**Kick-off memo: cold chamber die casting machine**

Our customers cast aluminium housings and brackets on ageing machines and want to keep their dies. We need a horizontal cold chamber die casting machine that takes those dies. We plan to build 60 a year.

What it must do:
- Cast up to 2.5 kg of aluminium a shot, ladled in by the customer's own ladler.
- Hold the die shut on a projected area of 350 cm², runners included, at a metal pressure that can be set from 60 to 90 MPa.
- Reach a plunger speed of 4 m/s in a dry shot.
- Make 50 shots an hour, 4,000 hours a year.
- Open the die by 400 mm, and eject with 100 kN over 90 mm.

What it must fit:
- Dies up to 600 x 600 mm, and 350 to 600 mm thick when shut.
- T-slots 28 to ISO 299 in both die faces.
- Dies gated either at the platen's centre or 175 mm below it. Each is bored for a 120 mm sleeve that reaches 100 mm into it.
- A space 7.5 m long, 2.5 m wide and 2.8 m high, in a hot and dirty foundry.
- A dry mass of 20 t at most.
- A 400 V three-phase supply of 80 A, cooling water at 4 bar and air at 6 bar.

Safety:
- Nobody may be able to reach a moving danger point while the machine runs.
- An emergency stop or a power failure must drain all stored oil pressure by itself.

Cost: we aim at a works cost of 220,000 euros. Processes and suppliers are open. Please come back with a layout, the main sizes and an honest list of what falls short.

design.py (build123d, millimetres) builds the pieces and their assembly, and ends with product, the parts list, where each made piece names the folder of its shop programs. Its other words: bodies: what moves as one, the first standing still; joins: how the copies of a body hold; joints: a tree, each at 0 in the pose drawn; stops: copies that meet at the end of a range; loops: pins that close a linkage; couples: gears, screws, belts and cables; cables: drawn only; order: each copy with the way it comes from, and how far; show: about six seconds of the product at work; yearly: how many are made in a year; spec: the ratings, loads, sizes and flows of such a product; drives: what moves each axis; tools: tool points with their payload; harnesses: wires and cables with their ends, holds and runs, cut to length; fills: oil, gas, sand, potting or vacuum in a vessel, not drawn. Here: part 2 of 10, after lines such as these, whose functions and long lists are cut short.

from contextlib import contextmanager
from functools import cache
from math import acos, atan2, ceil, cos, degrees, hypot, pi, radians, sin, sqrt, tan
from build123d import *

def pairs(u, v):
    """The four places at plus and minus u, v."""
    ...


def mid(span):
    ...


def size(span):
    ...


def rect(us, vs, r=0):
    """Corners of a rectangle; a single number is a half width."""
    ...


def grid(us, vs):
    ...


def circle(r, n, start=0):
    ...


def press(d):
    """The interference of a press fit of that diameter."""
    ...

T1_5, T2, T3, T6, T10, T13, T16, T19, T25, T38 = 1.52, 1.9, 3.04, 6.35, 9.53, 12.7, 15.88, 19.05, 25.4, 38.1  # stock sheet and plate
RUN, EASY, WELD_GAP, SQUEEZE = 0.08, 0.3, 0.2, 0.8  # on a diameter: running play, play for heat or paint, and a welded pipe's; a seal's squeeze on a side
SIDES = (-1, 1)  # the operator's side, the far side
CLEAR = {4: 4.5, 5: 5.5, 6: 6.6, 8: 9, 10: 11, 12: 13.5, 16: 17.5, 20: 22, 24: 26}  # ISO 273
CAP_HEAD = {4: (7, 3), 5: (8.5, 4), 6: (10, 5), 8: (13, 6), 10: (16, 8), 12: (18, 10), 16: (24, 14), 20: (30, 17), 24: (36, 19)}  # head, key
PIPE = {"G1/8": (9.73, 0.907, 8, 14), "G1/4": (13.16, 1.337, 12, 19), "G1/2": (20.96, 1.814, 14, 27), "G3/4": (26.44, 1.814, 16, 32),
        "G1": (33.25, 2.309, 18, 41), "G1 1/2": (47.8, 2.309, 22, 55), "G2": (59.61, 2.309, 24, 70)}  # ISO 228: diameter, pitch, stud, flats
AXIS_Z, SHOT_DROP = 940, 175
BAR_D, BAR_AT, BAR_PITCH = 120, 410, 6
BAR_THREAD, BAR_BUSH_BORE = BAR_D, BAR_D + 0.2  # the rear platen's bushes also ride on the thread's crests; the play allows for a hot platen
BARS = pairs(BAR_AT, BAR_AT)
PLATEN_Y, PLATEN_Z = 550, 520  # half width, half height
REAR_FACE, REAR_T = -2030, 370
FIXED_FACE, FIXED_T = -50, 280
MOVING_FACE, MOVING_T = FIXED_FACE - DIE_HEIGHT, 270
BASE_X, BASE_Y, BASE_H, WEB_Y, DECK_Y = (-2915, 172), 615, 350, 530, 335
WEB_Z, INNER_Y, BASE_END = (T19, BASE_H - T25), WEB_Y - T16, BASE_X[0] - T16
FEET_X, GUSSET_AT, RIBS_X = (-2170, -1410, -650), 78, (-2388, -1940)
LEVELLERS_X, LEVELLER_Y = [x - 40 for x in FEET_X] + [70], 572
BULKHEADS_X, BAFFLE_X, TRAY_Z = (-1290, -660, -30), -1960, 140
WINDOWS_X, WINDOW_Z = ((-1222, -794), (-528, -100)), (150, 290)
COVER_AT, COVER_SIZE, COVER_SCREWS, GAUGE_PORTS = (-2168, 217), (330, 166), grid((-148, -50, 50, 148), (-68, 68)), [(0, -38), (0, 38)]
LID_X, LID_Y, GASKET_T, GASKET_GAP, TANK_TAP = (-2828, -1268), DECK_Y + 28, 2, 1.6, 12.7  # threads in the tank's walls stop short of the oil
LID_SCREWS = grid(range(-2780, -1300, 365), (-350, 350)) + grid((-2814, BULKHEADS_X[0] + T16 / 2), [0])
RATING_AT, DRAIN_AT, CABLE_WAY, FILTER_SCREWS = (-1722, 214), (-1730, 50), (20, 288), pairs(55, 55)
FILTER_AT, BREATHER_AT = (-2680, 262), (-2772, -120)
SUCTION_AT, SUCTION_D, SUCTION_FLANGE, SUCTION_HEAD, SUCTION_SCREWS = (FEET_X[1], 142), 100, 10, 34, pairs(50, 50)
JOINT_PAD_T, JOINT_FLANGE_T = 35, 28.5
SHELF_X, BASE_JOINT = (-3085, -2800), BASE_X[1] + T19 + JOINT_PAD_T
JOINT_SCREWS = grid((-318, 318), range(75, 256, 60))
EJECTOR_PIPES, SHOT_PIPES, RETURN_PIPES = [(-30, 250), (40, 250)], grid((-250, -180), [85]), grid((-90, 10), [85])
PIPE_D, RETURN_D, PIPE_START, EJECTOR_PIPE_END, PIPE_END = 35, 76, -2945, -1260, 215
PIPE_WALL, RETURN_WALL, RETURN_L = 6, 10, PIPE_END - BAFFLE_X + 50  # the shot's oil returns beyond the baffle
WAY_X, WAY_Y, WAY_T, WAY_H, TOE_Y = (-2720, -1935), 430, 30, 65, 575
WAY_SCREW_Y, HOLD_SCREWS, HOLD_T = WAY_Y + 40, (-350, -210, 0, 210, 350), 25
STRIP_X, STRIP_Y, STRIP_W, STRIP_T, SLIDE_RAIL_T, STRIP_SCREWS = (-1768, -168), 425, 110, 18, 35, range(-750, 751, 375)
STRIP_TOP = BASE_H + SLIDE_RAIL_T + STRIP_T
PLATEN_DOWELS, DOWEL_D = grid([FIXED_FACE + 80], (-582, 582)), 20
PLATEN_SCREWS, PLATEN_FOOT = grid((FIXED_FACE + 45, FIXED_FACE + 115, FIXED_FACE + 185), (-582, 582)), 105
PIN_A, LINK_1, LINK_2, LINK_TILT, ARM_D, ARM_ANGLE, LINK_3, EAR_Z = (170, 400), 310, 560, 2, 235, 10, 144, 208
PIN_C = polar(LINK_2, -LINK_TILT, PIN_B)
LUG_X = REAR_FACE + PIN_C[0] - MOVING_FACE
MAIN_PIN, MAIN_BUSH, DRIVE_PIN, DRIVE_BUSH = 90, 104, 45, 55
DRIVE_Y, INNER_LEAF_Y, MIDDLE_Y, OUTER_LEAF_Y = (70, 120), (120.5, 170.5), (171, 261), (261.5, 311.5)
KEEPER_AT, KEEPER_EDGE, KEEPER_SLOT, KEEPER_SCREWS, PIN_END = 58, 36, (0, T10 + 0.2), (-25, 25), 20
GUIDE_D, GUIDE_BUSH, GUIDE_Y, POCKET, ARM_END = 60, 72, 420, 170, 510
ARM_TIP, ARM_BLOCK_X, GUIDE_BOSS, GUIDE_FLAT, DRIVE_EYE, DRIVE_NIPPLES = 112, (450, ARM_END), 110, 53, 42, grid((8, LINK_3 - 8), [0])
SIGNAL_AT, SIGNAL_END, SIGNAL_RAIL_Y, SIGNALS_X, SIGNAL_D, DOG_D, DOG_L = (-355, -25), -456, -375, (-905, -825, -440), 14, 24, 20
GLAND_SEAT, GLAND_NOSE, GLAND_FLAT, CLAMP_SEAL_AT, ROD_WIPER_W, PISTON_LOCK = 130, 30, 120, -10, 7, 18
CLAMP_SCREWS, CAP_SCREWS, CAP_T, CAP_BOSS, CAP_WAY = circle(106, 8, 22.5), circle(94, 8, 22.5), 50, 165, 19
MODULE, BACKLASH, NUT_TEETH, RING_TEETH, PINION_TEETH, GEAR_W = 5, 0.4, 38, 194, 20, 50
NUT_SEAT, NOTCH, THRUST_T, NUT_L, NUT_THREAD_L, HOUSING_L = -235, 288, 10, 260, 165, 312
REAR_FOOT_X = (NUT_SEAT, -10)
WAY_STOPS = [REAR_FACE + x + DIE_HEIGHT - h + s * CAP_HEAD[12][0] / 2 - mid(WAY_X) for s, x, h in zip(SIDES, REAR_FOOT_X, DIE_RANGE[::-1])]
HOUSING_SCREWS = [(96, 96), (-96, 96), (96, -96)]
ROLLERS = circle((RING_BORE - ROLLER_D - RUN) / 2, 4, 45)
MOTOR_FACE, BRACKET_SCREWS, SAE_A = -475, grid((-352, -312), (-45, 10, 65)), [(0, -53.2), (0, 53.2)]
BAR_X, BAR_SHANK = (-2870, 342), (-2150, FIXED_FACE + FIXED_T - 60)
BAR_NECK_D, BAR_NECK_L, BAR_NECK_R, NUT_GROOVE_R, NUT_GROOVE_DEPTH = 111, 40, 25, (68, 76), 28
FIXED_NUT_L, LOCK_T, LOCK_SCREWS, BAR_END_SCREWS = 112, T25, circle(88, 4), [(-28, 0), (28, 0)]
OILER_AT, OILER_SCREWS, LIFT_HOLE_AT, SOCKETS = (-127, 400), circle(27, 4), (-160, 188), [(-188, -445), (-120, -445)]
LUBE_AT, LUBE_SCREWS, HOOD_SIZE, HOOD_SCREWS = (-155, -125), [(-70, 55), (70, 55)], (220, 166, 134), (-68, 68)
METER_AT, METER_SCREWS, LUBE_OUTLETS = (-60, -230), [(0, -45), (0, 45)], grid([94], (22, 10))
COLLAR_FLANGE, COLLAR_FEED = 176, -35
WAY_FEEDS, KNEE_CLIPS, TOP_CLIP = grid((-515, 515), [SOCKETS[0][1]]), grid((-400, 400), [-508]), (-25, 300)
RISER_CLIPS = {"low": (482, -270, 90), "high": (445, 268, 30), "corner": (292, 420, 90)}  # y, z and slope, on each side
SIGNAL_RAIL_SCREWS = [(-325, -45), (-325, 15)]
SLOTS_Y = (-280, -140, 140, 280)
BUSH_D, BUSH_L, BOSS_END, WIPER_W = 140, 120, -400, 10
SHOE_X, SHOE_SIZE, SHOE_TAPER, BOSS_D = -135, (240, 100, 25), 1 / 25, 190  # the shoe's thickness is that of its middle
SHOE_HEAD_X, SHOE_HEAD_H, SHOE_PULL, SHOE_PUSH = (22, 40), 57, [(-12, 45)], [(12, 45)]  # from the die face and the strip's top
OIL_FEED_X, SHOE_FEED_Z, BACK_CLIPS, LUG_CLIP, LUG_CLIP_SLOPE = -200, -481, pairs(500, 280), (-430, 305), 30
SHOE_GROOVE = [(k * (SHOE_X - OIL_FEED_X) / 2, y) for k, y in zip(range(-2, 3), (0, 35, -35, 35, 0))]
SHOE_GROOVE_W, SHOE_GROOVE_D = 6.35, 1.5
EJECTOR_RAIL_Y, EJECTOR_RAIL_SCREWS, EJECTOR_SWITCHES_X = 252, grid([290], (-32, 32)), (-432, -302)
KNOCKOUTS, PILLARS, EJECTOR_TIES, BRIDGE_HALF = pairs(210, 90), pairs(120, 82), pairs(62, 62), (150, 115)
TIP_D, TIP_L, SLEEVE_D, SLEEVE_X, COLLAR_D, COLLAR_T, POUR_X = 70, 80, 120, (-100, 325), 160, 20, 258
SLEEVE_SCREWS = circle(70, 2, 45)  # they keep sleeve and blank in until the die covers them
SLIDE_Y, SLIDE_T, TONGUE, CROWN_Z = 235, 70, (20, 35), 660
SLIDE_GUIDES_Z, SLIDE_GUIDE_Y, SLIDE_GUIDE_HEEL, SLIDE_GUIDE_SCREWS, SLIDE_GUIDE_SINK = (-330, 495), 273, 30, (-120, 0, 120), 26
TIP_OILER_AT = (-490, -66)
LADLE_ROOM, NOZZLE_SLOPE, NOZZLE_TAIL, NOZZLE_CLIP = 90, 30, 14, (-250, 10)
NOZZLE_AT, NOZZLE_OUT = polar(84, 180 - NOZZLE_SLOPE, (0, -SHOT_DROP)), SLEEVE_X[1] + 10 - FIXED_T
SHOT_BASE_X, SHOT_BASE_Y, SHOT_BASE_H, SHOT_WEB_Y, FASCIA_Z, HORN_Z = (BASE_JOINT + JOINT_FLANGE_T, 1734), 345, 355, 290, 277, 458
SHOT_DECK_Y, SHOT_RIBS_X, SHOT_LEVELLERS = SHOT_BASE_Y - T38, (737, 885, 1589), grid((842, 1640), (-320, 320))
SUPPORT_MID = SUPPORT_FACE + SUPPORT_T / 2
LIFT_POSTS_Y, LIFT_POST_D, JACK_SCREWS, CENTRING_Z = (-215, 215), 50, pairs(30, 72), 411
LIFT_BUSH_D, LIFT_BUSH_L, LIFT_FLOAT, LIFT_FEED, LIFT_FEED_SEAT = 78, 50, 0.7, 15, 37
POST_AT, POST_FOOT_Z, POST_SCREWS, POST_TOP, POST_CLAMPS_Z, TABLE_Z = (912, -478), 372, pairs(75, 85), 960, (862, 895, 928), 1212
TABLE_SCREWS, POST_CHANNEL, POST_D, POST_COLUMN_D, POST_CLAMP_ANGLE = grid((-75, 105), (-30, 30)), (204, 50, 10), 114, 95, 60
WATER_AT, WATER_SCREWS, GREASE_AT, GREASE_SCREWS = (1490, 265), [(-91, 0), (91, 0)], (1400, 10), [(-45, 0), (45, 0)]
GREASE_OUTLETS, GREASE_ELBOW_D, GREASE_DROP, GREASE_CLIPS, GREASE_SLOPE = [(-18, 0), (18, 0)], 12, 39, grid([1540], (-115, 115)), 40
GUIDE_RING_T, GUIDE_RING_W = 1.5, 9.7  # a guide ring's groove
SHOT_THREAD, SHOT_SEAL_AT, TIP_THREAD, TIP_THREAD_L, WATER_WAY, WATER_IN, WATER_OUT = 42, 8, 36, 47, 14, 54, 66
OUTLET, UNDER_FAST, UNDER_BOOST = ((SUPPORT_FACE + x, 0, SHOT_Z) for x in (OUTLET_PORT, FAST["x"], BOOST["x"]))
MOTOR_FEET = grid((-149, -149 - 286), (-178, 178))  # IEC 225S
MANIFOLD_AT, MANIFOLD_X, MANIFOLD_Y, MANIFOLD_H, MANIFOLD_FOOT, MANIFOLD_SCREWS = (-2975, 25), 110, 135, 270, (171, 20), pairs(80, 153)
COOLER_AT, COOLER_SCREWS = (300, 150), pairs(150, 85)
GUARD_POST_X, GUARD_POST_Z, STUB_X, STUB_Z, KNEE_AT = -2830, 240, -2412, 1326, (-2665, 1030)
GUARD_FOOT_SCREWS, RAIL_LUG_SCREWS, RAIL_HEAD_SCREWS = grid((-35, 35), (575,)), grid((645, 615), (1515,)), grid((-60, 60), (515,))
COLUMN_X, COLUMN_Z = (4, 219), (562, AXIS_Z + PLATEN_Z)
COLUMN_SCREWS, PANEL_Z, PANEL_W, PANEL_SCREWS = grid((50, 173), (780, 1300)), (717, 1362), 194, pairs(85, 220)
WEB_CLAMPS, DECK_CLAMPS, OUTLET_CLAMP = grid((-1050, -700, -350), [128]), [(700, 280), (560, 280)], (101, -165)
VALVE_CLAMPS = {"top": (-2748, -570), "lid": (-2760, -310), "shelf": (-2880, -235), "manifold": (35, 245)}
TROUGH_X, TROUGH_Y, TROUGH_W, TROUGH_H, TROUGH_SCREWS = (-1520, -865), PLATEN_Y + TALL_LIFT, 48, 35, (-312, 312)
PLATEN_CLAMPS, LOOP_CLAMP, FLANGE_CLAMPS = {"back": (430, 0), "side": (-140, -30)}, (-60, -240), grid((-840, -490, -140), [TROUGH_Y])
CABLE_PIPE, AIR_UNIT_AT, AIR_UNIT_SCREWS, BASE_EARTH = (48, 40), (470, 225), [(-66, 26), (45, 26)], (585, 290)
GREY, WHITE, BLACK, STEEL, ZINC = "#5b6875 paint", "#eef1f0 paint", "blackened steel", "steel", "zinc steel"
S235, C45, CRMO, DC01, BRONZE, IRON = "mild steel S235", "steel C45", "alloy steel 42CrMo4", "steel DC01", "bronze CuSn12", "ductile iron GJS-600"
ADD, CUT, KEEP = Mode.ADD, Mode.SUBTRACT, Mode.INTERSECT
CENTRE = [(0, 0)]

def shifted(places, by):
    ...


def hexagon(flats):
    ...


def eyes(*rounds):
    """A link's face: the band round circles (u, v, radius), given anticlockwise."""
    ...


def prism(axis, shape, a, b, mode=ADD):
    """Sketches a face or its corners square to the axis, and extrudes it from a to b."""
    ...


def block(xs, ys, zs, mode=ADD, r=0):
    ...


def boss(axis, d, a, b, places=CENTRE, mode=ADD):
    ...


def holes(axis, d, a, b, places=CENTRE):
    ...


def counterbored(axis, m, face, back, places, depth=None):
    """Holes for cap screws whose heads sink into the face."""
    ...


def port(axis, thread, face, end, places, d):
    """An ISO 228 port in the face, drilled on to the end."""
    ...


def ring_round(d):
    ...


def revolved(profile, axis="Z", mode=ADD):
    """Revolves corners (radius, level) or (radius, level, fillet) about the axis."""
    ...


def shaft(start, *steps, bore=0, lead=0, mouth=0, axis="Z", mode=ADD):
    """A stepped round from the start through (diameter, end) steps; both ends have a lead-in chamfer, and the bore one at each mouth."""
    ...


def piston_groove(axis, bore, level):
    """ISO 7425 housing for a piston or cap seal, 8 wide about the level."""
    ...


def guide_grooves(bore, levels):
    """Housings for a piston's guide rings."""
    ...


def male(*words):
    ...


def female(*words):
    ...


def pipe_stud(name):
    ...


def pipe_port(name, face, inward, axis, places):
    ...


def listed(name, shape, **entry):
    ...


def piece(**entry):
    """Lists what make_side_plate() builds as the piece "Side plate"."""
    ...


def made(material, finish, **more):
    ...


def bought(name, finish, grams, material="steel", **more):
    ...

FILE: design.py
@cache
def make_sunk_screw(m, length):
    with BuildPart() as p:
        revolved([(0, -length), (0.4 * m, -length), (m / 2, 0.1 * m - length), (m / 2, -0.62 * m), (1.12 * m, 0), (0, 0)])
        prism("Z", hexagon(0.625 * m), -0.44 * m, 0, CUT)
    return listed(f"Sunk screw M{m}x{length}", p.part, bought=f"ISO10642 M{m}x{length}", finish=GREY)


@cache
def make_set_screw(m, length):
    with BuildPart() as p:
        shaft(-length, (m, 0), lead=0.6)
        prism("Z", hexagon(m / 2), -0.39 * length, 0, CUT)
    return listed(f"Set screw M{m}x{length}", p.part, bought=f"ISO4026 M{m}x{length}", finish=BLACK)


def listed_seal(kind, d, other, shape):
    """All cylinders take the seals that the fast shot needs."""
    return listed(f"{kind.capitalize()} seal {d}", shape, bought=f"{kind} seal ring {d} x {other}, PTFE-bronze face on a rubber ring, 600 bar, 15 m/s", material="rubber NBR", finish="black rubber")


@cache
def make_rod_seal(rod):
    with BuildPart() as p:
        shaft(-4.5, (rod + 10, 4.5), bore=rod - 2 * SQUEEZE)
    return listed_seal("rod", rod, f"{rod + 10} x 9", p.part)


@cache
def make_piston_seal(bore):
    with BuildPart() as p:
        shaft(-3.5, (bore + 2 * SQUEEZE, 3.5), bore=bore - 10)
    return listed_seal("piston", bore, f"{bore - 10} x 7", p.part)


@cache
def make_guide_ring(d, on_piston=True):
    """A strip that is bent round in its groove"""
    outside, bore = (d - RUN, d - 2 * GUIDE_RING_T) if on_piston else (d + 2 * GUIDE_RING_T, d)
    with BuildPart() as p:
        shaft(-4.75, (outside, 4.75), bore=bore)
        block((0, outside), 1.5, 5, CUT)
    return listed(f"Guide ring {d}", p.part, bought=f"guide band {GUIDE_RING_T} x 9.5, PTFE-bronze, cut for {d}", material="PTFE", finish="#7a5a3a plastic", flexible=True)


@cache
def make_hose_end(name):
    """A stud with its swivel nut, and a crimped ferrule that the hose fills"""
    d, _, stud, flats = PIPE[name]
    with BuildPart() as p:
        prism("Z", hexagon(flats), 0, stud)
        shaft(-stud, (d, stud + 3), (flats - 2, 3 * stud))
        holes("Z", round(0.68 * d), -stud, 2 * stud)
    return listed(f"Hose end {round(d)}", p.part, bought=f"hydraulic hose end {name} with bonded seal", material="steel", finish=ZINC, threads=pipe_stud(name))


ELBOW_ENDS = {"G1/2": (50, 0, 32), "G3/4": (56, 0, 36)}


def swivel_elbow(name):
    (d, _, stud, flats), (reach, _, high) = PIPE[name], ELBOW_ENDS[name]
    bore = round(0.68 * d)
    with BuildPart() as p:
        prism("Z", hexagon(flats), 0, 12)
        shaft(-stud, (d, 1), (flats - 1, high + (flats - 1) / 2), lead=1)
        boss("X", flats - 4, 0, reach, [(0, high)])
        holes("Z", bore, -stud, high + bore / 2)
        holes("X", bore - 1, 0, reach / 2, [(0, high)])
    return p.part


@bought("hydraulic hose end G1/2, swivel elbow", ZINC, 200, threads=pipe_stud("G1/2"))
def make_hose_elbow():
    return swivel_elbow("G1/2")


@bought("hydraulic hose end G3/4, swivel elbow", ZINC, 300, threads=pipe_stud("G3/4"))
def make_large_hose_elbow():
    return swivel_elbow("G3/4")


BEND_KNEE, BEND_LEG = Pos(0, 0, 38) * Rot(0, 45, 0), 58


@bought("hydraulic hose end G1, swivel, bent 45 degrees", ZINC, 520, threads=pipe_stud("G1"))
def make_hose_bend():
    d, _, stud, flats = PIPE["G1"]
    with BuildPart() as p:
        with BuildLine():
            FilletPolyline((0, 0, 0), BEND_KNEE.position, (BEND_KNEE * Pos(0, 0, BEND_LEG - stud)).position, radius=35)
        with BuildSketch():
            Circle(14)
            Circle(11, mode=CUT)
        sweep()
        with BuildSketch(Plane(BEND_KNEE).offset(BEND_LEG)):
            Circle(flats / 2 - 1)
        extrude(amount=-2 * stud)
        prism("Z", hexagon(flats), 0, stud)
        shaft(-stud, (d, 1))
        holes("Z", 23, -stud, stud)
    return p.part


@cache
def make_plug(name):
    d, _, stud, flats = PIPE[name]
    with BuildPart() as p:
        shaft(-stud, (d, 0), (flats, 5), lead=0.6)
        prism("Z", hexagon(round(d / 2)), -5, 5, CUT)
    return listed(f"Screw plug {round(d)}", p.part, bought=f"screw plug DIN 908 {name} with seal", material="steel", finish=ZINC, threads=pipe_stud(name))


@cache
def make_rod_wiper(rod):
    with BuildPart() as p:
        shaft(0, (rod + 10, ROD_WIPER_W), bore=rod - RUN)
    return listed(f"Rod wiper {rod}", p.part, bought=f"wiper ring {rod} x {rod + 10} x {ROD_WIPER_W}, metal cased", material="rubber PU", finish="black rubber")


@cache
def make_o_ring(bore, cord):
    rubber = "FKM" if (bore, cord) == ring_round(TIP_THREAD) else "NBR"  # the plunger tip runs hot
    with BuildPart() as p:
        Torus((bore + cord) / 2, cord / 2)
    return listed(f"O ring {bore}x{cord}", p.part, bought=f"ORING {bore}x{cord}", material=f"rubber {rubber}", finish="black rubber")


@piece(bought=f"ISO2338 {DOWEL_D}x60", finish=STEEL)
def make_platen_dowel():
    with BuildPart() as p:
        shaft(0, (DOWEL_D, 60), lead=2)
    return p.part


def oil_groove(bore, level):
    holes("Z", bore + 2, level - 3, level + 3)


def grease_way(bore, outside, level):
    """A bush's ring grooves, outside and inside, and the hole between them."""
    oil_groove(bore, level)
    shaft(level - 3, (outside + 1, level + 3), bore=outside - 2, mode=CUT)
    holes("Y", 4, 0, outside, [(0, level)])


def plain_bush(bore, outside, length, fed=None):
    """Its bore is larger by what pressing it in takes away. It may be fed with oil from "inside" or with grease from "outside"."""
    with BuildPart() as p:
        shaft(0, (outside + press(outside), length), bore=bore + press(outside), lead=1, mouth=1)
        if fed == "inside":
            oil_groove(bore, length / 2)
        if fed == "outside":
            grease_way(bore, outside, length / 2)
    return p.part


def plain_plate(corners, t, *drilled):
    """A cut plate on z = 0, with (diameter, places) for its holes."""
    with BuildPart() as p:
        prism("Z", corners, 0, t)
        for d, places in drilled:
            holes("Z", d, 0, t, places)
    return p.part


def plain_piston(bore, length, rod_thread, guides=(), lock=PISTON_LOCK):
    """The rod's shoulder bears on z = 0, over an O-ring; a set screw locks the thread. With guide rings, it stands clear of its bore."""
    with BuildPart() as p:
        shaft(0, (bore - (EASY if guides else RUN), length), bore=rod_thread, lead=2)
        piston_groove("Z", bore, length / 2)
        guide_grooves(bore, guides)
        holes("Z", rod_thread + 7, 0, 1.6)
        holes("Y", 8, 0, bore, [(0, length - lock)])
        holes("Y", CLEAR[8], rod_thread / 2 + 18, bore, [(0, length - lock)])
        holes("Z", 10, length, length - 12, circle((bore + rod_thread) / 4, 2))  # for a pin spanner
    return p.part


# ======================================================================== base
def girder_flange(width, t):
    """A flange about its middle plane, with y as on the far side."""
    block(BASE_X, (BASE_Y - width, BASE_Y), t / 2)


@made(S235, GREY, threads=female(24, 3, -T19 / 2, T19 / 2, "Z", grid(LEVELLERS_X, [LEVELLER_Y])))
def make_base_sole():
    with BuildPart() as p:
        girder_flange(200, T19)
        holes("Z", 24, -T19, T19, grid(LEVELLERS_X, [LEVELLER_Y]))
        holes("Z", 26, -T19, T19, grid([x + 30 for x in FEET_X], [LEVELLER_Y]))  # anchor bolts
    return p.part


@made(S235, GREY)
def make_base_top():
    with BuildPart() as p:
        girder_flange(BASE_Y - DECK_Y, T25)
        for d, places in ((8, LID_SCREWS + [(mid(STRIP_X) + x, STRIP_Y) for x in STRIP_SCREWS]), (24, PLATEN_SCREWS), (DOWEL_D, PLATEN_DOWELS), (12, shifted(GUARD_FOOT_SCREWS, (GUARD_POST_X, 0))),
                          (12, [(mid(WAY_X) + x, WAY_SCREW_Y) for x in (0, *WAY_STOPS)]), (16, [(mid(WAY_X) + x, TOE_Y + 18) for x in HOLD_SCREWS])):
            holes("Z", d, -T25, T25, [q for q in places if q[1] > 0])
        holes("Z", 6, -T25, T25, [(x, abs(y)) for x, y in (VALVE_CLAMPS["top"], *FLANGE_CLAMPS)] + [(mid(TROUGH_X) + x, TROUGH_Y) for x in TROUGH_SCREWS])
    return p.part


def web_plate():
    prism("Y", rect(BASE_X, WEB_Z), 0, T16)
    for xs in WINDOWS_X:  # scrap windows
        prism("Y", rect(xs, WINDOW_Z, 10), 0, T16, CUT)
    holes("Y", 52, 0, T16, [(BULKHEADS_X[2] + 45, 62)])  # drain
    holes("Y", CABLE_PIPE[1], 0, T16, [CABLE_WAY])


@made(S235, GREY)
def make_front_web():
    with BuildPart() as p:
        web_plate()
        prism("Y", rect((COVER_AT[0] - 128, COVER_AT[0] + 128), (COVER_AT[1] - 52, COVER_AT[1] + 52), 20), 0, T16, CUT)  # clean-out
        holes("Y", 8, 0, TANK_TAP, shifted(COVER_SCREWS, COVER_AT))
    return p.part


@made(S235, GREY)
def make_back_web():
    with BuildPart() as p:
        web_plate()
        holes("Y", SUCTION_D + 1, 0, T16, [SUCTION_AT])
        holes("Y", 8, T16, T16 - TANK_TAP, shifted(SUCTION_SCREWS, SUCTION_AT))
        holes("Y", PIPE["G3/4"][0], 0, T16, [DRAIN_AT])
        holes("Y", 6, 0, T16, WEB_CLAMPS)
    return p.part


@made(S235, GREY)
def make_tank_end():
    corners = [(-BASE_Y, 0), (BASE_Y, 0), (BASE_Y, BASE_H), (DECK_Y, BASE_H), (DECK_Y, WEB_Z[1]), (-DECK_Y, WEB_Z[1]), (-DECK_Y, BASE_H), (-BASE_Y, BASE_H)]
    with BuildPart() as p:
        add(plain_plate(corners, T16, (PIPE_D + WELD_GAP, EJECTOR_PIPES + SHOT_PIPES)))
        holes("Z", 8, 0, TANK_TAP, shifted(COOLER_SCREWS, COOLER_AT))
    return p.part


@made(S235, GREY)
def make_base_end():
    return plain_plate(rect(BASE_Y, (0, BASE_H)), T19, (PIPE_D + WELD_GAP, SHOT_PIPES), (RETURN_D + WELD_GAP, RETURN_PIPES), (6, shifted(AIR_UNIT_SCREWS, AIR_UNIT_AT)))


@made(S235, GREY)
def make_cable_pipe():
    """It leads the column's cables and the air tube across the base, under the fixed platen"""
    with BuildPart() as p:
        shaft(-INNER_Y, (CABLE_PIPE[0], INNER_Y), bore=CABLE_PIPE[1])
    return p.part


def joint_frame(t, top, d):
    with BuildPart() as p:
        block(SHOT_BASE_Y, (0, top), (0, t))
        block(286, (40, 270), (0, t), CUT, r=20)
        holes("Z", d, 0, t, JOINT_SCREWS)
    return p.part


@made(S235, GREY)
def make_joint_pad():
    return joint_frame(JOINT_PAD_T, BASE_H - 5, 16)


def bulkhead_corners():
    return [(-INNER_Y, T19), (INNER_Y, T19), (INNER_Y, WEB_Z[1]), (DECK_Y, WEB_Z[1]), (DECK_Y, BASE_H), (-DECK_Y, BASE_H), (-DECK_Y, WEB_Z[1]), (-INNER_Y, WEB_Z[1])]


@made(S235, GREY)
def make_tank_wall():
    with BuildPart() as p:
        add(plain_plate(bulkhead_corners(), T16, (PIPE_D + WELD_GAP, EJECTOR_PIPES + SHOT_PIPES), (RETURN_D + WELD_GAP, RETURN_PIPES)))
        holes("Y", 8, BASE_H, BASE_H - 20, [(0, T16 / 2)])
    return p.part


@made(S235, GREY)
def make_bulkhead():
    return plain_plate(bulkhead_corners(), T16, (PIPE_D + 5, SHOT_PIPES), (RETURN_D + 5, RETURN_PIPES))


@made(S235, GREY)
def make_baffle():  # the oil passes at the front, away from the suction
    return plain_plate([(-360, T19 + T10), (INNER_Y, T19 + T10), (INNER_Y, 300), (-360, 300)], T6, (PIPE_D + 5, EJECTOR_PIPES + SHOT_PIPES), (RETURN_D + 5, RETURN_PIPES))


@made(S235, GREY)
def make_tank_floor():
    return plain_plate(rect((0, BULKHEADS_X[0] - BASE_X[0]), INNER_Y), T10)


@made(S235, GREY)
def make_scrap_tray():
    return plain_plate(rect((T16, BULKHEADS_X[1] - BULKHEADS_X[0]), INNER_Y), T10)


@made(S235, GREY)
def make_rating_plate():
    return plain_plate(rect(188, 72, 4), T6)


@made(S235, GREY)
def make_base_rib():
    return plain_plate(rect((0, BASE_Y - WEB_Y - 5), (0, size(WEB_Z))), T13)


@made(S235, GREY)
def make_base_gusset():
    return plain_plate([(0, 0), (80, 0), (80, 10), (12, 90), (0, 90)], T13)


@made(S235, GREY)
def make_manifold_shelf():
    x0, x1, neck, y = SHELF_X[0] - MANIFOLD_AT[0], SHELF_X[1] - MANIFOLD_AT[0], BASE_END - MANIFOLD_AT[0], MANIFOLD_AT[1]
    corners = [(x0, y - 180, 15), (neck, y - 180), (neck, -DECK_Y), (x1, -DECK_Y), (x1, DECK_Y), (neck, DECK_Y), (neck, y + 180), (x0, y + 180, 15)]
    return plain_plate(corners, T25, (12, shifted(MANIFOLD_SCREWS, (0, y))), *[(d, shifted([at], (-MANIFOLD_AT[0], 0))) for d, at in ((8, min(LID_SCREWS)), (6, VALVE_CLAMPS["shelf"]))])


@made(S235, GREY)
def make_pump_shelf():
    return plain_plate([(-620, 0), (40, 0), (40, 590, 30), (-620, 590, 30)], T19)


@made(S235, GREY)
def make_motor_pad():
    return plain_plate(rect((-490, -95), 40), T25, (16, [(x, 0) for x, y in MOTOR_FEET if y > 0]))


def oil_pipe(d, bore, length, name):
    with BuildPart() as p:
        shaft(0, (d, length), bore=bore)
        port("Z", name, 0, 40, CENTRE, bore)
        port("Z", name, length, length - 40, CENTRE, bore)
    return p.part


@made("structural steel S355", GREY)
def make_ejector_pipe():
    return oil_pipe(PIPE_D, PIPE_D - 2 * PIPE_WALL, EJECTOR_PIPE_END - PIPE_START, "G3/4")


@made("structural steel S355", GREY)
def make_shot_pipe():
    return oil_pipe(PIPE_D, PIPE_D - 2 * PIPE_WALL, PIPE_END - PIPE_START, "G3/4")


@made("structural steel S355", GREY, threads=pipe_port("G2", 0, 1, "Z", CENTRE) + pipe_port("G2", RETURN_L, -1, "Z", CENTRE))
def make_return_pipe():
    return oil_pipe(RETURN_D, RETURN_D - 2 * RETURN_WALL, RETURN_L, "G2")


@made(S235, GREY)
def make_slide_rail():
    return plain_plate(rect(size(STRIP_X) / 2, STRIP_W / 2), SLIDE_RAIL_T, (CLEAR[8], grid(STRIP_SCREWS, [0])))


@made(C45, STEEL)
def make_slide_strip():
    """Hardened and ground; the moving platen's shoes run on it."""
    with BuildPart() as p:
        block(size(STRIP_X) / 2, STRIP_W / 2, (0, STRIP_T))
        counterbored("Z", 8, STRIP_T, 0, grid(STRIP_SCREWS, [0]))
    return p.part


@made(C45, GREY)
def make_rear_way():
    """The rear platen's foot slides on the step, between the heads of two screws; it is drilled for either side. y is counted from the shoulder."""
    inner, outer = WAY_Y - TOE_Y, BASE_Y - TOE_Y
    with BuildPart() as p:
        prism("X", [(inner, 0), (outer, 0), (outer, WAY_H), (0, WAY_H), (0, WAY_T), (inner, WAY_T)], -size(WAY_X) / 2, size(WAY_X) / 2)
        counterbored("Z", 12, WAY_T, 0, [(0, WAY_SCREW_Y - TOE_Y)])
        holes("Z", CLEAR[12], 0, WAY_T, [(s * x, WAY_SCREW_Y - TOE_Y) for x in WAY_STOPS for s in SIDES])
        holes("Z", CLEAR[16], 0, WAY_H, grid(HOLD_SCREWS, [18]))
    return p.part


@made(C45, GREY)
def make_hold_down_strip():
    with BuildPart() as p:
        block(size(WAY_X) / 2, (PLATEN_Y + 2 - TOE_Y, BASE_Y - TOE_Y), (0, HOLD_T))
        counterbored("Z", 16, HOLD_T, 0, grid(HOLD_SCREWS, [18]), 13)
    return p.part


@made(S235, GREY)
def make_tank_lid():
    to_lid = (-mid(LID_X), 0)
    return plain_plate(rect(size(LID_X) / 2, LID_Y, 10), T6, (CLEAR[8], shifted(LID_SCREWS, to_lid)), (112, shifted([FILTER_AT], to_lid)),
                       (8, shifted(shifted(FILTER_SCREWS, FILTER_AT), to_lid)), (50, shifted([BREATHER_AT], to_lid)), (6, shifted([VALVE_CLAMPS["lid"]], to_lid)))


@made("rubber NBR", "black rubber")
def make_lid_gasket():
    with BuildPart() as p:
        block(size(LID_X) / 2, LID_Y, (0, GASKET_T), r=10)
        block((SHELF_X[1] - mid(LID_X), BULKHEADS_X[0] - mid(LID_X)), DECK_Y, (0, GASKET_T), CUT, r=10)
        holes("Z", CLEAR[8], 0, GASKET_T, shifted(LID_SCREWS, (-mid(LID_X), 0)))
    return p.part


@bought("tank diffuser G2, 90 x 400", ZINC, 1500, threads=pipe_stud("G2"))
def make_return_diffuser():
    with BuildPart() as p:
        prism("Z", hexagon(PIPE["G2"][3]), 0, 16)
        shaft(-PIPE["G2"][2], (PIPE["G2"][0], 16), (90, 400), lead=2)
        holes("Z", 50, -PIPE["G2"][2], 20)
        holes("Z", 87, 18, 397)
        for axis in "XY":
            holes(axis, 34, -50, 50, grid([0], range(58, 359, 50)))
    return p.part


@bought("tank-side suction filter G2, 230 l/min, 125 micron, with flange seal and self-closing foot valve", "aluminium", 1700, "aluminium", threads=pipe_port("G2", SUCTION_HEAD, -1, "Z", CENTRE))
def make_suction_strainer():
    """It draws from its underside. The element comes out with the head's cover, from outside, and the foot valve then keeps the tank's oil in"""
    with BuildPart() as p:
        shaft(-230, (SUCTION_D, SUCTION_HEAD), lead=2)
        block(62, 62, (0, SUCTION_FLANGE), r=10)
        holes("Z", SUCTION_D - 8, -225, 0)
        block(30, (-SUCTION_D, 0), (-215, -60), CUT)
        port("Z", "G2", SUCTION_HEAD, 0, CENTRE, 50)
        holes("Z", CLEAR[8], 0, SUCTION_FLANGE, SUCTION_SCREWS)
    return p.part


@bought("weld socket G1 1/2 x 20", GREY, 160, threads=female(*PIPE["G1 1/2"][:2], 0, 20))
def make_filler_neck():
    with BuildPart() as p:
        shaft(0, (60, 20), bore=PIPE["G1 1/2"][0])
    return p.part


@made(S235, GREY)
def make_tank_cover():
    with BuildPart() as p:
        block(COVER_SIZE[0] / 2, COVER_SIZE[1] / 2, (0, T10), r=4)
        holes("Z", 10, 0, T10, GAUGE_PORTS)
        with Locations(*[(u, v, T10) for u, v in COVER_SCREWS]):
            CounterSinkHole(CLEAR[8] / 2, 1.12 * 8, counter_sink_angle=90)
    return p.part


@made("rubber NBR", "black rubber")
def make_cover_gasket():
    with BuildPart() as p:
        block(COVER_SIZE[0] / 2, COVER_SIZE[1] / 2, (0, GASKET_T), r=4)
        block(128, 52, (0, GASKET_T), CUT, r=20)
        holes("Z", CLEAR[8], 0, GASKET_T, COVER_SCREWS)
    return p.part


@bought("oil level gauge with thermometer, centres 76", "#e4e4de paint", 250, "aluminium")
def make_level_gauge():
    with BuildPart() as p:
        block(17, 68, (0, 18), r=6)
        counterbored("Z", 10, 18, 0, GAUGE_PORTS)
        block(6, 27, (10, 18), CUT)
    return p.part


@bought("oil level gauge with thermometer, centres 76", "#7a2224 plastic", 10, "PC")
def make_level_glass():
    return plain_plate(rect(6, 27), 7)


@bought("hollow screw M10x17 with seals, for an oil level gauge", ZINC, 18, threads=male(10, 1.5, -7, -17))
def make_hollow_screw():
    with BuildPart() as p:
        shaft(-17, (10, 0), (CAP_HEAD[10][0], 10), lead=0.6)
        prism("Z", hexagon(CAP_HEAD[10][1]), 4.5, 10, CUT)
        holes("Z", 4, -17, -1)
        holes("Y", 3, -5, 5, [(0, -3.5)])
    return p.part


# ======================================================================== shot base and ladler post
@made(S235, GREY)
def make_joint_flange():
    return joint_frame(JOINT_FLANGE_T, BASE_H - 5, CLEAR[16])


@made(S235, GREY, threads=female(24, 3, 0, T19, "Z", shifted(SHOT_LEVELLERS, (-SUPPORT_MID, 0))))
def make_shot_sole():
    to_sole = (-SUPPORT_MID, 0)
    return plain_plate(rect([x - SUPPORT_MID for x in SHOT_BASE_X], SHOT_BASE_Y), T19, (24, shifted(SHOT_LEVELLERS, to_sole)), (12, JACK_SCREWS))


@made(S235, GREY)
def make_shot_web():
    return plain_plate(rect(size(SHOT_BASE_X) / 2, (T19, SHOT_BASE_H - T19)), T16)


@made(S235, GREY)
def make_shot_deck():
    to_deck, hose_x = (-SUPPORT_MID, 0), OUTLET[0] - SUPPORT_MID
    with BuildPart() as p:
        block((SHOT_BASE_X[0] - SUPPORT_MID, SHOT_BASE_X[1] + T16 - SUPPORT_MID), SHOT_DECK_Y, (0, T19))
        block((-52, 70), 95, (0, T19), CUT, r=6)  # the jack is lowered through here
        holes("Z", LIFT_BUSH_D, 0, T19, grid([0], LIFT_POSTS_Y))
        holes("Z", CLEAR[GREASE_ELBOW_D], 0, T19, shifted(shifted(GREASE_OUTLETS, GREASE_AT), to_deck))
        block((hose_x - 220, hose_x + 120), (-55, 95), (0, T19), CUT, r=40)  # for the outlet block's hoses
        holes("Z", 6, 0, T19, shifted(shifted(WATER_SCREWS, WATER_AT) + shifted(GREASE_SCREWS, GREASE_AT) + GREASE_CLIPS + DECK_CLAMPS, to_deck))
    return p.part


WATER_TAPS, WATER_TAP_H, WATER_MAINS = grid(range(-70, 71, 28), [0]), 85, grid((-42, 42), [11])


@bought("cooling water manifold, flow and return G1/4, with six ball valves G1/8, 10 bar", "#2c2e30 paint", 1300, "brass",
        threads=pipe_port("G1/8", WATER_TAP_H, -1, "Z", WATER_TAPS) + pipe_port("G1/4", 14, -1, "Y", WATER_MAINS))
def make_water_manifold():
    """The two middle valves stand open for the plunger; the others wait for the die."""
    with BuildPart() as p:
        block(100, 14, (0, 22))
        boss("Z", 15, 22, WATER_TAP_H, WATER_TAPS)
        port("Z", "G1/8", WATER_TAP_H, 60, WATER_TAPS, 6)
        holes("Z", 6, WATER_TAP_H, 11, WATER_TAPS[2:4])
        port("Y", "G1/4", 14, -5, WATER_MAINS, 9)
        for s in SIDES:
            holes("X", 8, s * 8, s * 76, [(0, 11)])
        holes("Z", CLEAR[6], 0, 22, WATER_SCREWS)
    return p.part


@made(S235, GREY, threads=female(20, 2.5, 0, T38, "Z", [(0, CENTRING_Z)]))
def make_shot_fascia():
    """Its horn takes the screw that centres the support."""
    x0, x1, horn = SHOT_BASE_X[0] - SUPPORT_MID, SHOT_BASE_X[1] + T16 - SUPPORT_MID, -78
    return plain_plate([(x0, FASCIA_Z), (x1, FASCIA_Z), (x1, HORN_Z), (horn, HORN_Z), (horn, SHOT_BASE_H), (x0, SHOT_BASE_H)], T38, (20, [(0, CENTRING_Z)]))


@made(S235, GREY)
def make_shot_rib():
    return plain_plate(rect((0, SHOT_BASE_Y - SHOT_WEB_Y - 5), (0, FASCIA_Z - T19)), T13)


@made(S235, GREY)
def make_shot_base_end():
    y, top = SHOT_BASE_Y, SHOT_BASE_H - T19
    with BuildPart() as p:
        prism("Z", [(-y, 0), (y, 0), (y, FASCIA_Z), (SHOT_DECK_Y, FASCIA_Z), (SHOT_DECK_Y, top), (-SHOT_DECK_Y, top), (-SHOT_DECK_Y, FASCIA_Z), (-y, FASCIA_Z)], 0, T16)
        block(170, (T19, 315), (0, T16), CUT, r=20)  # way for the jack and the hoses
    return p.part


@made(S235, GREY)
def make_post_bracket():
    wide, high, wall = POST_CHANNEL
    with BuildPart() as p:
        block(wide / 2, (-125, -SHOT_BASE_Y - POST_AT[1]), (-high, 0))
        block(wide / 2 - wall, wide, (-high, -wall), CUT)
        holes("Z", CLEAR[12], -wall, 0, POST_SCREWS)
    return p.part


@made(S235, GREY)
def make_post_foot():
    return plain_plate(rect(100, 110, 12), T16, (CLEAR[12], POST_SCREWS), (30, CENTRE))


@made(S235, GREY)
def make_post_tube():
    length = POST_TOP - POST_FOOT_Z - T16
    with BuildPart() as p:
        shaft(0, (POST_D, length), bore=POST_COLUMN_D)
        holes("Y", 12, 0, -60, [(0, length - POST_TOP + z) for z in POST_CLAMPS_Z])
    return p.part


@made(S235, GREY)
def make_post_gusset():
    return plain_plate([(0, 0), (38, 0), (38, 10), (8, 115), (0, 115)], T6)


@made(S235, "#75828e paint")
def make_post_column():
    with BuildPart() as p:
        shaft(-620, (POST_COLUMN_D - 2 * EASY, 0), bore=POST_COLUMN_D - 16)
    return p.part


@made(S235, "#b4bec6 paint", threads=female(12, 1.75, 0, T13, "Z", TABLE_SCREWS))
def make_post_table():
    return plain_plate(rect((-170, 240), 60, 10), T13, (12, TABLE_SCREWS), (CLEAR[12], grid((-140, 210), (-30, 30))))


@made(S235, "#b4bec6 paint")
def make_table_gusset():
    return plain_plate([(0, 0), (0, -55), (10, -55), (190, -6), (190, 0)], T6)


# ======================================================================== platens
def t_slot_sections(inward):
    """T-slot 28 to ISO 299, upright in the die face at x = 0"""
    half = [(0, 14), (28, 14), (28, 23), (48, 23)]
    return [[(inward * x, y + w) for x, w in half] + [(inward * x, y - w) for x, w in half[::-1]] for y in SLOTS_Y]


def t_slots(inward, zs):
    for corners in t_slot_sections(inward):
        prism("Z", corners, *zs, CUT)


def nut_seats():
    return [[(sy * NOTCH, sz * NOTCH, 40), (sy * 600, sz * NOTCH), (sy * 600, sz * 600), (sy * NOTCH, sz * 600)] for sy, sz in pairs(1, 1)]


REAR_SOLE = BASE_H + WAY_T - AXIS_Z
TOE_EDGE, TOE_TOP = TOE_Y - 0.2, REAR_SOLE + WAY_H - WAY_T - 0.2


def keeper_holes(pin, toward):
    return [(pin[0] + toward * KEEPER_AT, pin[1] + z) for z in KEEPER_SCREWS]

@made("cast steel", GREY, threads=female(48, 3, -POCKET, -POCKET - 60, "X", grid((-GUIDE_Y, GUIDE_Y), [0])) + female(24, 3, -REAR_T, 45 - REAR_T, "X", ROLLERS))
def make_rear_platen():
    """Origin: the middle of the face toward the toggle."""
    arm_wall, arm_root, taper_end = 60, 232, 440
    half = [(-40, arm_root + 60), (-2, arm_root + 60), (-2, arm_root, 30), (taper_end, ARM_TIP, 80), (ARM_END, ARM_TIP)]
    with BuildPart() as arms:  # they carry the crosshead's guide rods
        for s in SIDES:
            prism("Y", half + [(x, -z, *r) for x, z, *r in half[::-1]], s * (PLATEN_Y - 5), s * (PLATEN_Y - arm_wall))
        fillet([e for e in arms.edges() if abs(e.center().Y) > PLATEN_Y - 6 and -10 < e.center().X < ARM_END - 1], 10)
    with BuildPart() as p:
        block((-REAR_T, 0), PLATEN_Y, PLATEN_Z)
        fillet([e for e in p.edges() if abs(e.center().Y) > PLATEN_Y - 1 and e.center().X > 1 - REAR_T and e.center().Z > 1 - PLATEN_Z], 10)
        add(arms.part)
        for s in SIDES:
            block(ARM_BLOCK_X, (s * (GUIDE_Y - 75), s * (PLATEN_Y - arm_wall)), ARM_TIP)
            foot = [(WAY_Y + 5, REAR_SOLE), (TOE_EDGE, REAR_SOLE), (TOE_EDGE, TOE_TOP), (PLATEN_Y, TOE_TOP), (PLATEN_Y, -PLATEN_Z), (WAY_Y + 5, -PLATEN_Z)]
            prism("X", [(s * y, z) for y, z in foot], *REAR_FOOT_X)
            prism("Y", rect((-300, -228), (-35, 98), 10), s * PLATEN_Y, s * (PLATEN_Y + 4))  # pad
            holes("Y", 62, s * PLATEN_Y, s * (PLATEN_Y - 130), [LIFT_HOLE_AT])  # for a lifting bar
            holes("Y", 6, s * PLATEN_Y, s * (PLATEN_Y - 18), shifted(OILER_SCREWS, OILER_AT))
            holes("Y", 7, s * PLATEN_Y, s * BAR_AT, [OILER_AT])
            port("Y", "G1/8", s * PLATEN_Y, s * BAR_AT, [(COLLAR_FEED, -BAR_AT)], 5)
        for seat in nut_seats():
            prism("X", seat, -REAR_T, NUT_SEAT, CUT)
        for sy, sz in pairs(1, 1):
            lug = eyes((0, sz * 385, 130), (PIN_A[0], sz * PIN_A[1], 112))
            prism("Y", lug, sy * MIDDLE_Y[0], sy * MIDDLE_Y[1])
        prism("X", rect(PLATEN_Y - arm_wall - 5, 70, 40), -POCKET, 0, CUT)  # room for the crosshead
        prism("X", rect(150, 270, 40), -POCKET, 0, CUT)
        holes("X", BAR_D + 4, -REAR_T, 0, BARS)
        holes("X", BUSH_D, -BUSH_L, 0, BARS)
        holes("X", GLAND_SEAT, -REAR_T, -POCKET)
        holes("X", 16, -REAR_T, -POCKET, [SIGNAL_AT])
        holes("X", 48, -POCKET, -POCKET - 60, grid((-GUIDE_Y, GUIDE_Y), [0]))
        holes("X", GUIDE_D, taper_end, ARM_END, grid((-GUIDE_Y, GUIDE_Y), [0]))
        for d, floor in ((10, 0), (CLEAR[10], GUIDE_D / 2 + 25)):  # locks for the guide rods
            holes("Z", d, ARM_TIP, floor, grid([mid(ARM_BLOCK_X)], (-GUIDE_Y, GUIDE_Y)))
        holes("Y", MAIN_BUSH, -MIDDLE_Y[1], MIDDLE_Y[1], [(PIN_A[0], s * PIN_A[1]) for s in SIDES])
        for d, depth, places in ((20, 45, CLAMP_SCREWS), (24, 45, ROLLERS), (8, 22, SIGNAL_RAIL_SCREWS)):
            holes("X", d, -REAR_T, depth - REAR_T, places)
        holes("X", 16, NUT_SEAT, NUT_SEAT + 40, [(sy * (BAR_AT + y), sz * (BAR_AT + z)) for sy, sz in pairs(1, 1) for y, z in HOUSING_SCREWS])
        holes("Y", 12, -PLATEN_Y, 32 - PLATEN_Y, BRACKET_SCREWS)
        holes("Y", 8, -PLATEN_Y, 22 - PLATEN_Y, shifted(LUBE_SCREWS, LUBE_AT))
        port("Y", "G1/4", -PLATEN_Y, 40 - PLATEN_Y, SOCKETS, 5)
        port("X", "G1/8", 0, SOCKETS[0][0] - 4, WAY_FEEDS, 7)  # oil past the switches to the ways
        holes("Z", 5.5, REAR_SOLE, SOCKETS[0][1] + 5, [(x, y) for x, _ in SOCKETS for y, _ in WAY_FEEDS])
        holes("Z", 6, PLATEN_Z, PLATEN_Z - 28, shifted(METER_SCREWS, METER_AT) + [TOP_CLIP])
        holes("X", 6, 0, -16, [(s * y, z) for s in SIDES for y, z, _ in RISER_CLIPS.values()] + KNEE_CLIPS)
    return p.part


def shoe_top(x):
    """The height of a shoe's tapered back over the strip, at x from its middle."""
    return SHOE_SIZE[2] + SHOE_TAPER * x


def shoe_seat_y(s):
    return [s * STRIP_Y + k * (SHOE_SIZE[1] + EASY) / 2 for k in SIDES]


SHOE_SEAT = [(x, STRIP_TOP - AXIS_Z + share * shoe_top(x - SHOE_X)) for x, share in ((-MOVING_T - 10, 0), (10, 0), (10, 1), (-MOVING_T - 10, 1))]


@made("cast steel", GREY, threads=female(30, 2, -MOVING_T, 50 - MOVING_T, "X", PILLARS))
def make_moving_platen():
    """Origin: the middle of the die face"""
    with BuildPart() as p:
        prism("X", rect(PLATEN_Y, PLATEN_Z, 30), -MOVING_T, 0)
        boss("X", BOSS_D, BOSS_END, -MOVING_T, BARS)
        for sy, sz in pairs(1, 1):
            for ys in (INNER_LEAF_Y, OUTER_LEAF_Y):
                prism("Y", eyes((LUG_X, sz * PIN_C[1], 100), (-MOVING_T, sz * 350, 160)), sy * ys[0], sy * ys[1])
            prism("Y", rect((LUG_X + 130, -MOVING_T), (sz * 270, sz * 450)), 0, sy * OUTER_LEAF_Y[0])  # web between the lugs
            holes("Y", 10, sy * OUTER_LEAF_Y[1], sy * (OUTER_LEAF_Y[1] - 25), keeper_holes((LUG_X, sz * PIN_C[1]), 1))
            holes("Y", 6, sy * OUTER_LEAF_Y[1], sy * (OUTER_LEAF_Y[1] - 16), [(LUG_CLIP[0], sz * LUG_CLIP[1])])
        holes("Y", MAIN_PIN, -OUTER_LEAF_Y[1], OUTER_LEAF_Y[1], [(LUG_X, s * PIN_C[1]) for s in SIDES])
        holes("X", BAR_D + 4, BOSS_END, 0, BARS)
        holes("X", BUSH_D, 0, -BUSH_L - WIPER_W, BARS)
        holes("X", BUSH_D, BOSS_END, BOSS_END + BUSH_L + WIPER_W, BARS)
        holes("X", 32, -MOVING_T, 0, KNOCKOUTS)
        holes("X", 30, -MOVING_T, 50 - MOVING_T, PILLARS)
        for s in SIDES:
            prism("Y", SHOE_SEAT, *shoe_seat_y(s), CUT)
            holes("X", 10, 0, -32, shifted(SHOE_PULL, (s * STRIP_Y, STRIP_TOP - AXIS_Z)))
        holes("Z", 36, PLATEN_Z, PLATEN_Z - 65, grid([-170], (-210, 210)))  # eye bolts M36
        for s in SIDES:  # oil to the room between each bar's two bushes, and to the shoes
            port("Y", "G1/8", s * PLATEN_Y, s * BAR_AT, grid([OIL_FEED_X], (-BAR_AT, BAR_AT)), 7)
            port("Y", "G1/8", s * PLATEN_Y, s * (STRIP_Y - 5), [(OIL_FEED_X, SHOE_FEED_Z)], 7)
            holes("Z", 5, -PLATEN_Z, SHOE_FEED_Z, [(OIL_FEED_X, s * STRIP_Y)])
        holes("X", 6, -MOVING_T, 16 - MOVING_T, BACK_CLIPS + [PLATEN_CLAMPS["back"]])
        holes("X", 8, -MOVING_T, 22 - MOVING_T, EJECTOR_RAIL_SCREWS)
        holes("Y", 6, PLATEN_Y, PLATEN_Y - 16, [LOOP_CLAMP, PLATEN_CLAMPS["side"]])
        t_slots(-1, (-PLATEN_Z, PLATEN_Z))
    return p.part


@made("cast steel", GREY)
def make_fixed_platen():
    """Origin: the middle of the die face."""
    sole, seats = BASE_H - AXIS_Z, [(0, 0), (0, -SHOT_DROP)]
    half = [(BASE_Y - 3, sole), (BASE_Y - 3, sole + PLATEN_FOOT, 6), (PLATEN_Y, sole + PLATEN_FOOT, 8), (PLATEN_Y, PLATEN_Z, 10), (330, PLATEN_Z, 30), (300, CROWN_Z, 20)]
    with BuildPart() as p:
        prism("X", half + [(-y, *rest) for y, *rest in half[::-1]], 0, FIXED_T)
        prism("X", rect(170, (-265, 260), 60), FIXED_T - LADLE_ROOM, FIXED_T, CUT)
        holes("X", BAR_D, 0, FIXED_T, BARS)
        holes("X", BAR_D + 4, FIXED_T, FIXED_T - BAR_NECK_L, BARS)
        holes("X", SLEEVE_D, 0, FIXED_T, seats)
        holes("X", COLLAR_D, 0, COLLAR_T, seats)
        holes("X", 8, COLLAR_T, COLLAR_T + 24, [q for seat in seats for q in shifted(SLEEVE_SCREWS, seat)])
        holes("X", 16, FIXED_T, FIXED_T - 40, [q for bar in BARS for q in shifted(LOCK_SCREWS, bar)])
        holes("X", 24, FIXED_T, FIXED_T - 48, grid((-SLIDE_GUIDE_Y, SLIDE_GUIDE_Y), [z + dz for z in SLIDE_GUIDES_Z for dz in SLIDE_GUIDE_SCREWS]))
        holes("X", 12, FIXED_T, FIXED_T - 28, [TIP_OILER_AT])
        holes("X", 6, FIXED_T, FIXED_T - 16, [NOZZLE_CLIP])
        holes("X", 6, FIXED_T, FIXED_T - LADLE_ROOM - 16, shifted(grid([0], (0, SHOT_DROP)), NOZZLE_AT))
        holes("Z", CLEAR[24], sole, sole + PLATEN_FOOT, shifted(PLATEN_SCREWS, (-FIXED_FACE, 0)))
        holes("Z", DOWEL_D, sole, sole + PLATEN_FOOT, shifted(PLATEN_DOWELS, (-FIXED_FACE, 0)))
        holes("Z", 36, CROWN_Z, CROWN_Z - 65, grid([FIXED_T / 2], (-210, 210)))  # eye bolts M36
        for s in SIDES:
            holes("Y", 8, s * PLATEN_Y, s * (PLATEN_Y - 22), shifted(COLUMN_SCREWS, (-FIXED_FACE, -AXIS_Z)))
            holes("Z", 12, PLATEN_Z, PLATEN_Z - 39, [(mid(COLUMN_X) - FIXED_FACE + x, s * y) for x, y in RAIL_HEAD_SCREWS])
        t_slots(1, (sole, CROWN_Z))
    return p.part


@made(BRONZE, "bronze")
def make_platen_bush():
    return plain_bush(BAR_BUSH_BORE, BUSH_D, BUSH_L, "inside")


@made(BRONZE, GREY, inside="bronze")
def make_collar_bush():
    with BuildPart() as p:
        shaft(10 - BUSH_L, (BUSH_D + press(BUSH_D), 0), (COLLAR_FLANGE, 12), bore=BAR_BUSH_BORE + press(BUSH_D), lead=1.5, mouth=1.5)
        grease_way(BAR_D, BUSH_D, COLLAR_FEED)
    return p.part


@bought("wiper ring 120 x 140 x 10, metal cased", "black rubber", 90, "rubber PU")
def make_bar_wiper():
    with BuildPart() as p:
        shaft(0, (BUSH_D, WIPER_W), bore=BAR_D - RUN)
    return p.part


@made(BRONZE, "bronze")
def make_platen_shoe():
    """A gib-head wedge. One screw draws it in until the strip carries platen and die, and the bars don't; the other locks it"""
    end, width, (feed, _) = SHOE_SIZE[0] / 2, SHOE_SIZE[1], SHOE_GROOVE[0]
    neck, head = (x - SHOE_X for x in SHOE_HEAD_X)
    with BuildPart() as p:
        prism("Y", [(-end, 0), (head, 0), (head, SHOE_HEAD_H), (neck, SHOE_HEAD_H), (neck, shoe_top(neck), 10), (-end, shoe_top(-end))], -width / 2, width / 2)
        holes("X", CLEAR[10], end, head, SHOE_PULL)
        holes("X", 10, end, head, SHOE_PUSH)
        for a, b in zip(SHOE_GROOVE, SHOE_GROOVE[1:]):
            prism("Z", eyes((*a, SHOE_GROOVE_W / 2), (*b, SHOE_GROOVE_W / 2)), 0, SHOE_GROOVE_D, CUT)
        holes("Z", 4, 0, shoe_top(end), SHOE_GROOVE[:1])
        holes("Z", 24, shoe_top(feed) - 2, shoe_top(end), SHOE_GROOVE[:1])  # takes the oil at every setting
    return p.part


# ======================================================================== tie bars and die height drive
@made(CRMO, "chrome", threads=[t for end, shoulder, s in zip(BAR_X, BAR_SHANK, SIDES) for t in male(BAR_THREAD, BAR_PITCH, end, shoulder + s * BAR_NECK_L / 2, "X")])
def make_tie_bar():
    with BuildPart() as p:
        shaft(BAR_X[0], (BAR_THREAD, BAR_SHANK[0] - BAR_NECK_L / 2), (BAR_D - RUN, BAR_SHANK[1] + BAR_NECK_L / 2), (BAR_THREAD, BAR_X[1]), lead=4, axis="X")
        for shoulder, s in zip(BAR_SHANK, SIDES):  # long, shallow necks, against fatigue; their slopes lead the bushes on
            a, b, c, d = (shoulder + s * share * BAR_NECK_L for share in (0, 0.35, 0.65, 1))
            revolved([(BAR_D / 2 + 1, a), (BAR_NECK_D / 2, b, BAR_NECK_R), (BAR_NECK_D / 2, c, BAR_NECK_R), (BAR_D / 2 + 1, d)], "X", CUT)
        holes("X", 16, BAR_X[1], BAR_X[1] - 36, BAR_END_SCREWS)
    return p.part


NUT_RELIEF = [(0, 0), (NUT_GROOVE_R[1], 0), *[(r, NUT_GROOVE_DEPTH, 3) for r in NUT_GROOVE_R[::-1]], (NUT_GROOVE_R[0], 1), (0, 1)]


@made(CRMO, GREY, threads=female(BAR_THREAD, BAR_PITCH, 0, FIXED_NUT_L))
def make_fixed_nut():
    with BuildPart() as p:
        shaft(0, (212, FIXED_NUT_L), bore=BAR_THREAD, lead=4, mouth=1)
        revolved(NUT_RELIEF, mode=CUT)  # the lip inside it stretches with the bar, and spreads the load over the threads
        holes("Z", CLEAR[16], 0, FIXED_NUT_L, LOCK_SCREWS)
    return p.part


@made(S235, "#8d98a2 paint")
def make_lock_plate():
    """Ties the bar to its nut and both to the platen."""
    with BuildPart() as p:
        boss("Z", 224, 0, LOCK_T)
        holes("Z", CLEAR[16], 0, LOCK_T, LOCK_SCREWS)
        counterbored("Z", 16, LOCK_T, 0, BAR_END_SCREWS, 14)
    return p.part


NUT_TEETH_Z = [REAR_T + NUT_SEAT - THRUST_T + z for z in (-2, GEAR_W + 2)]
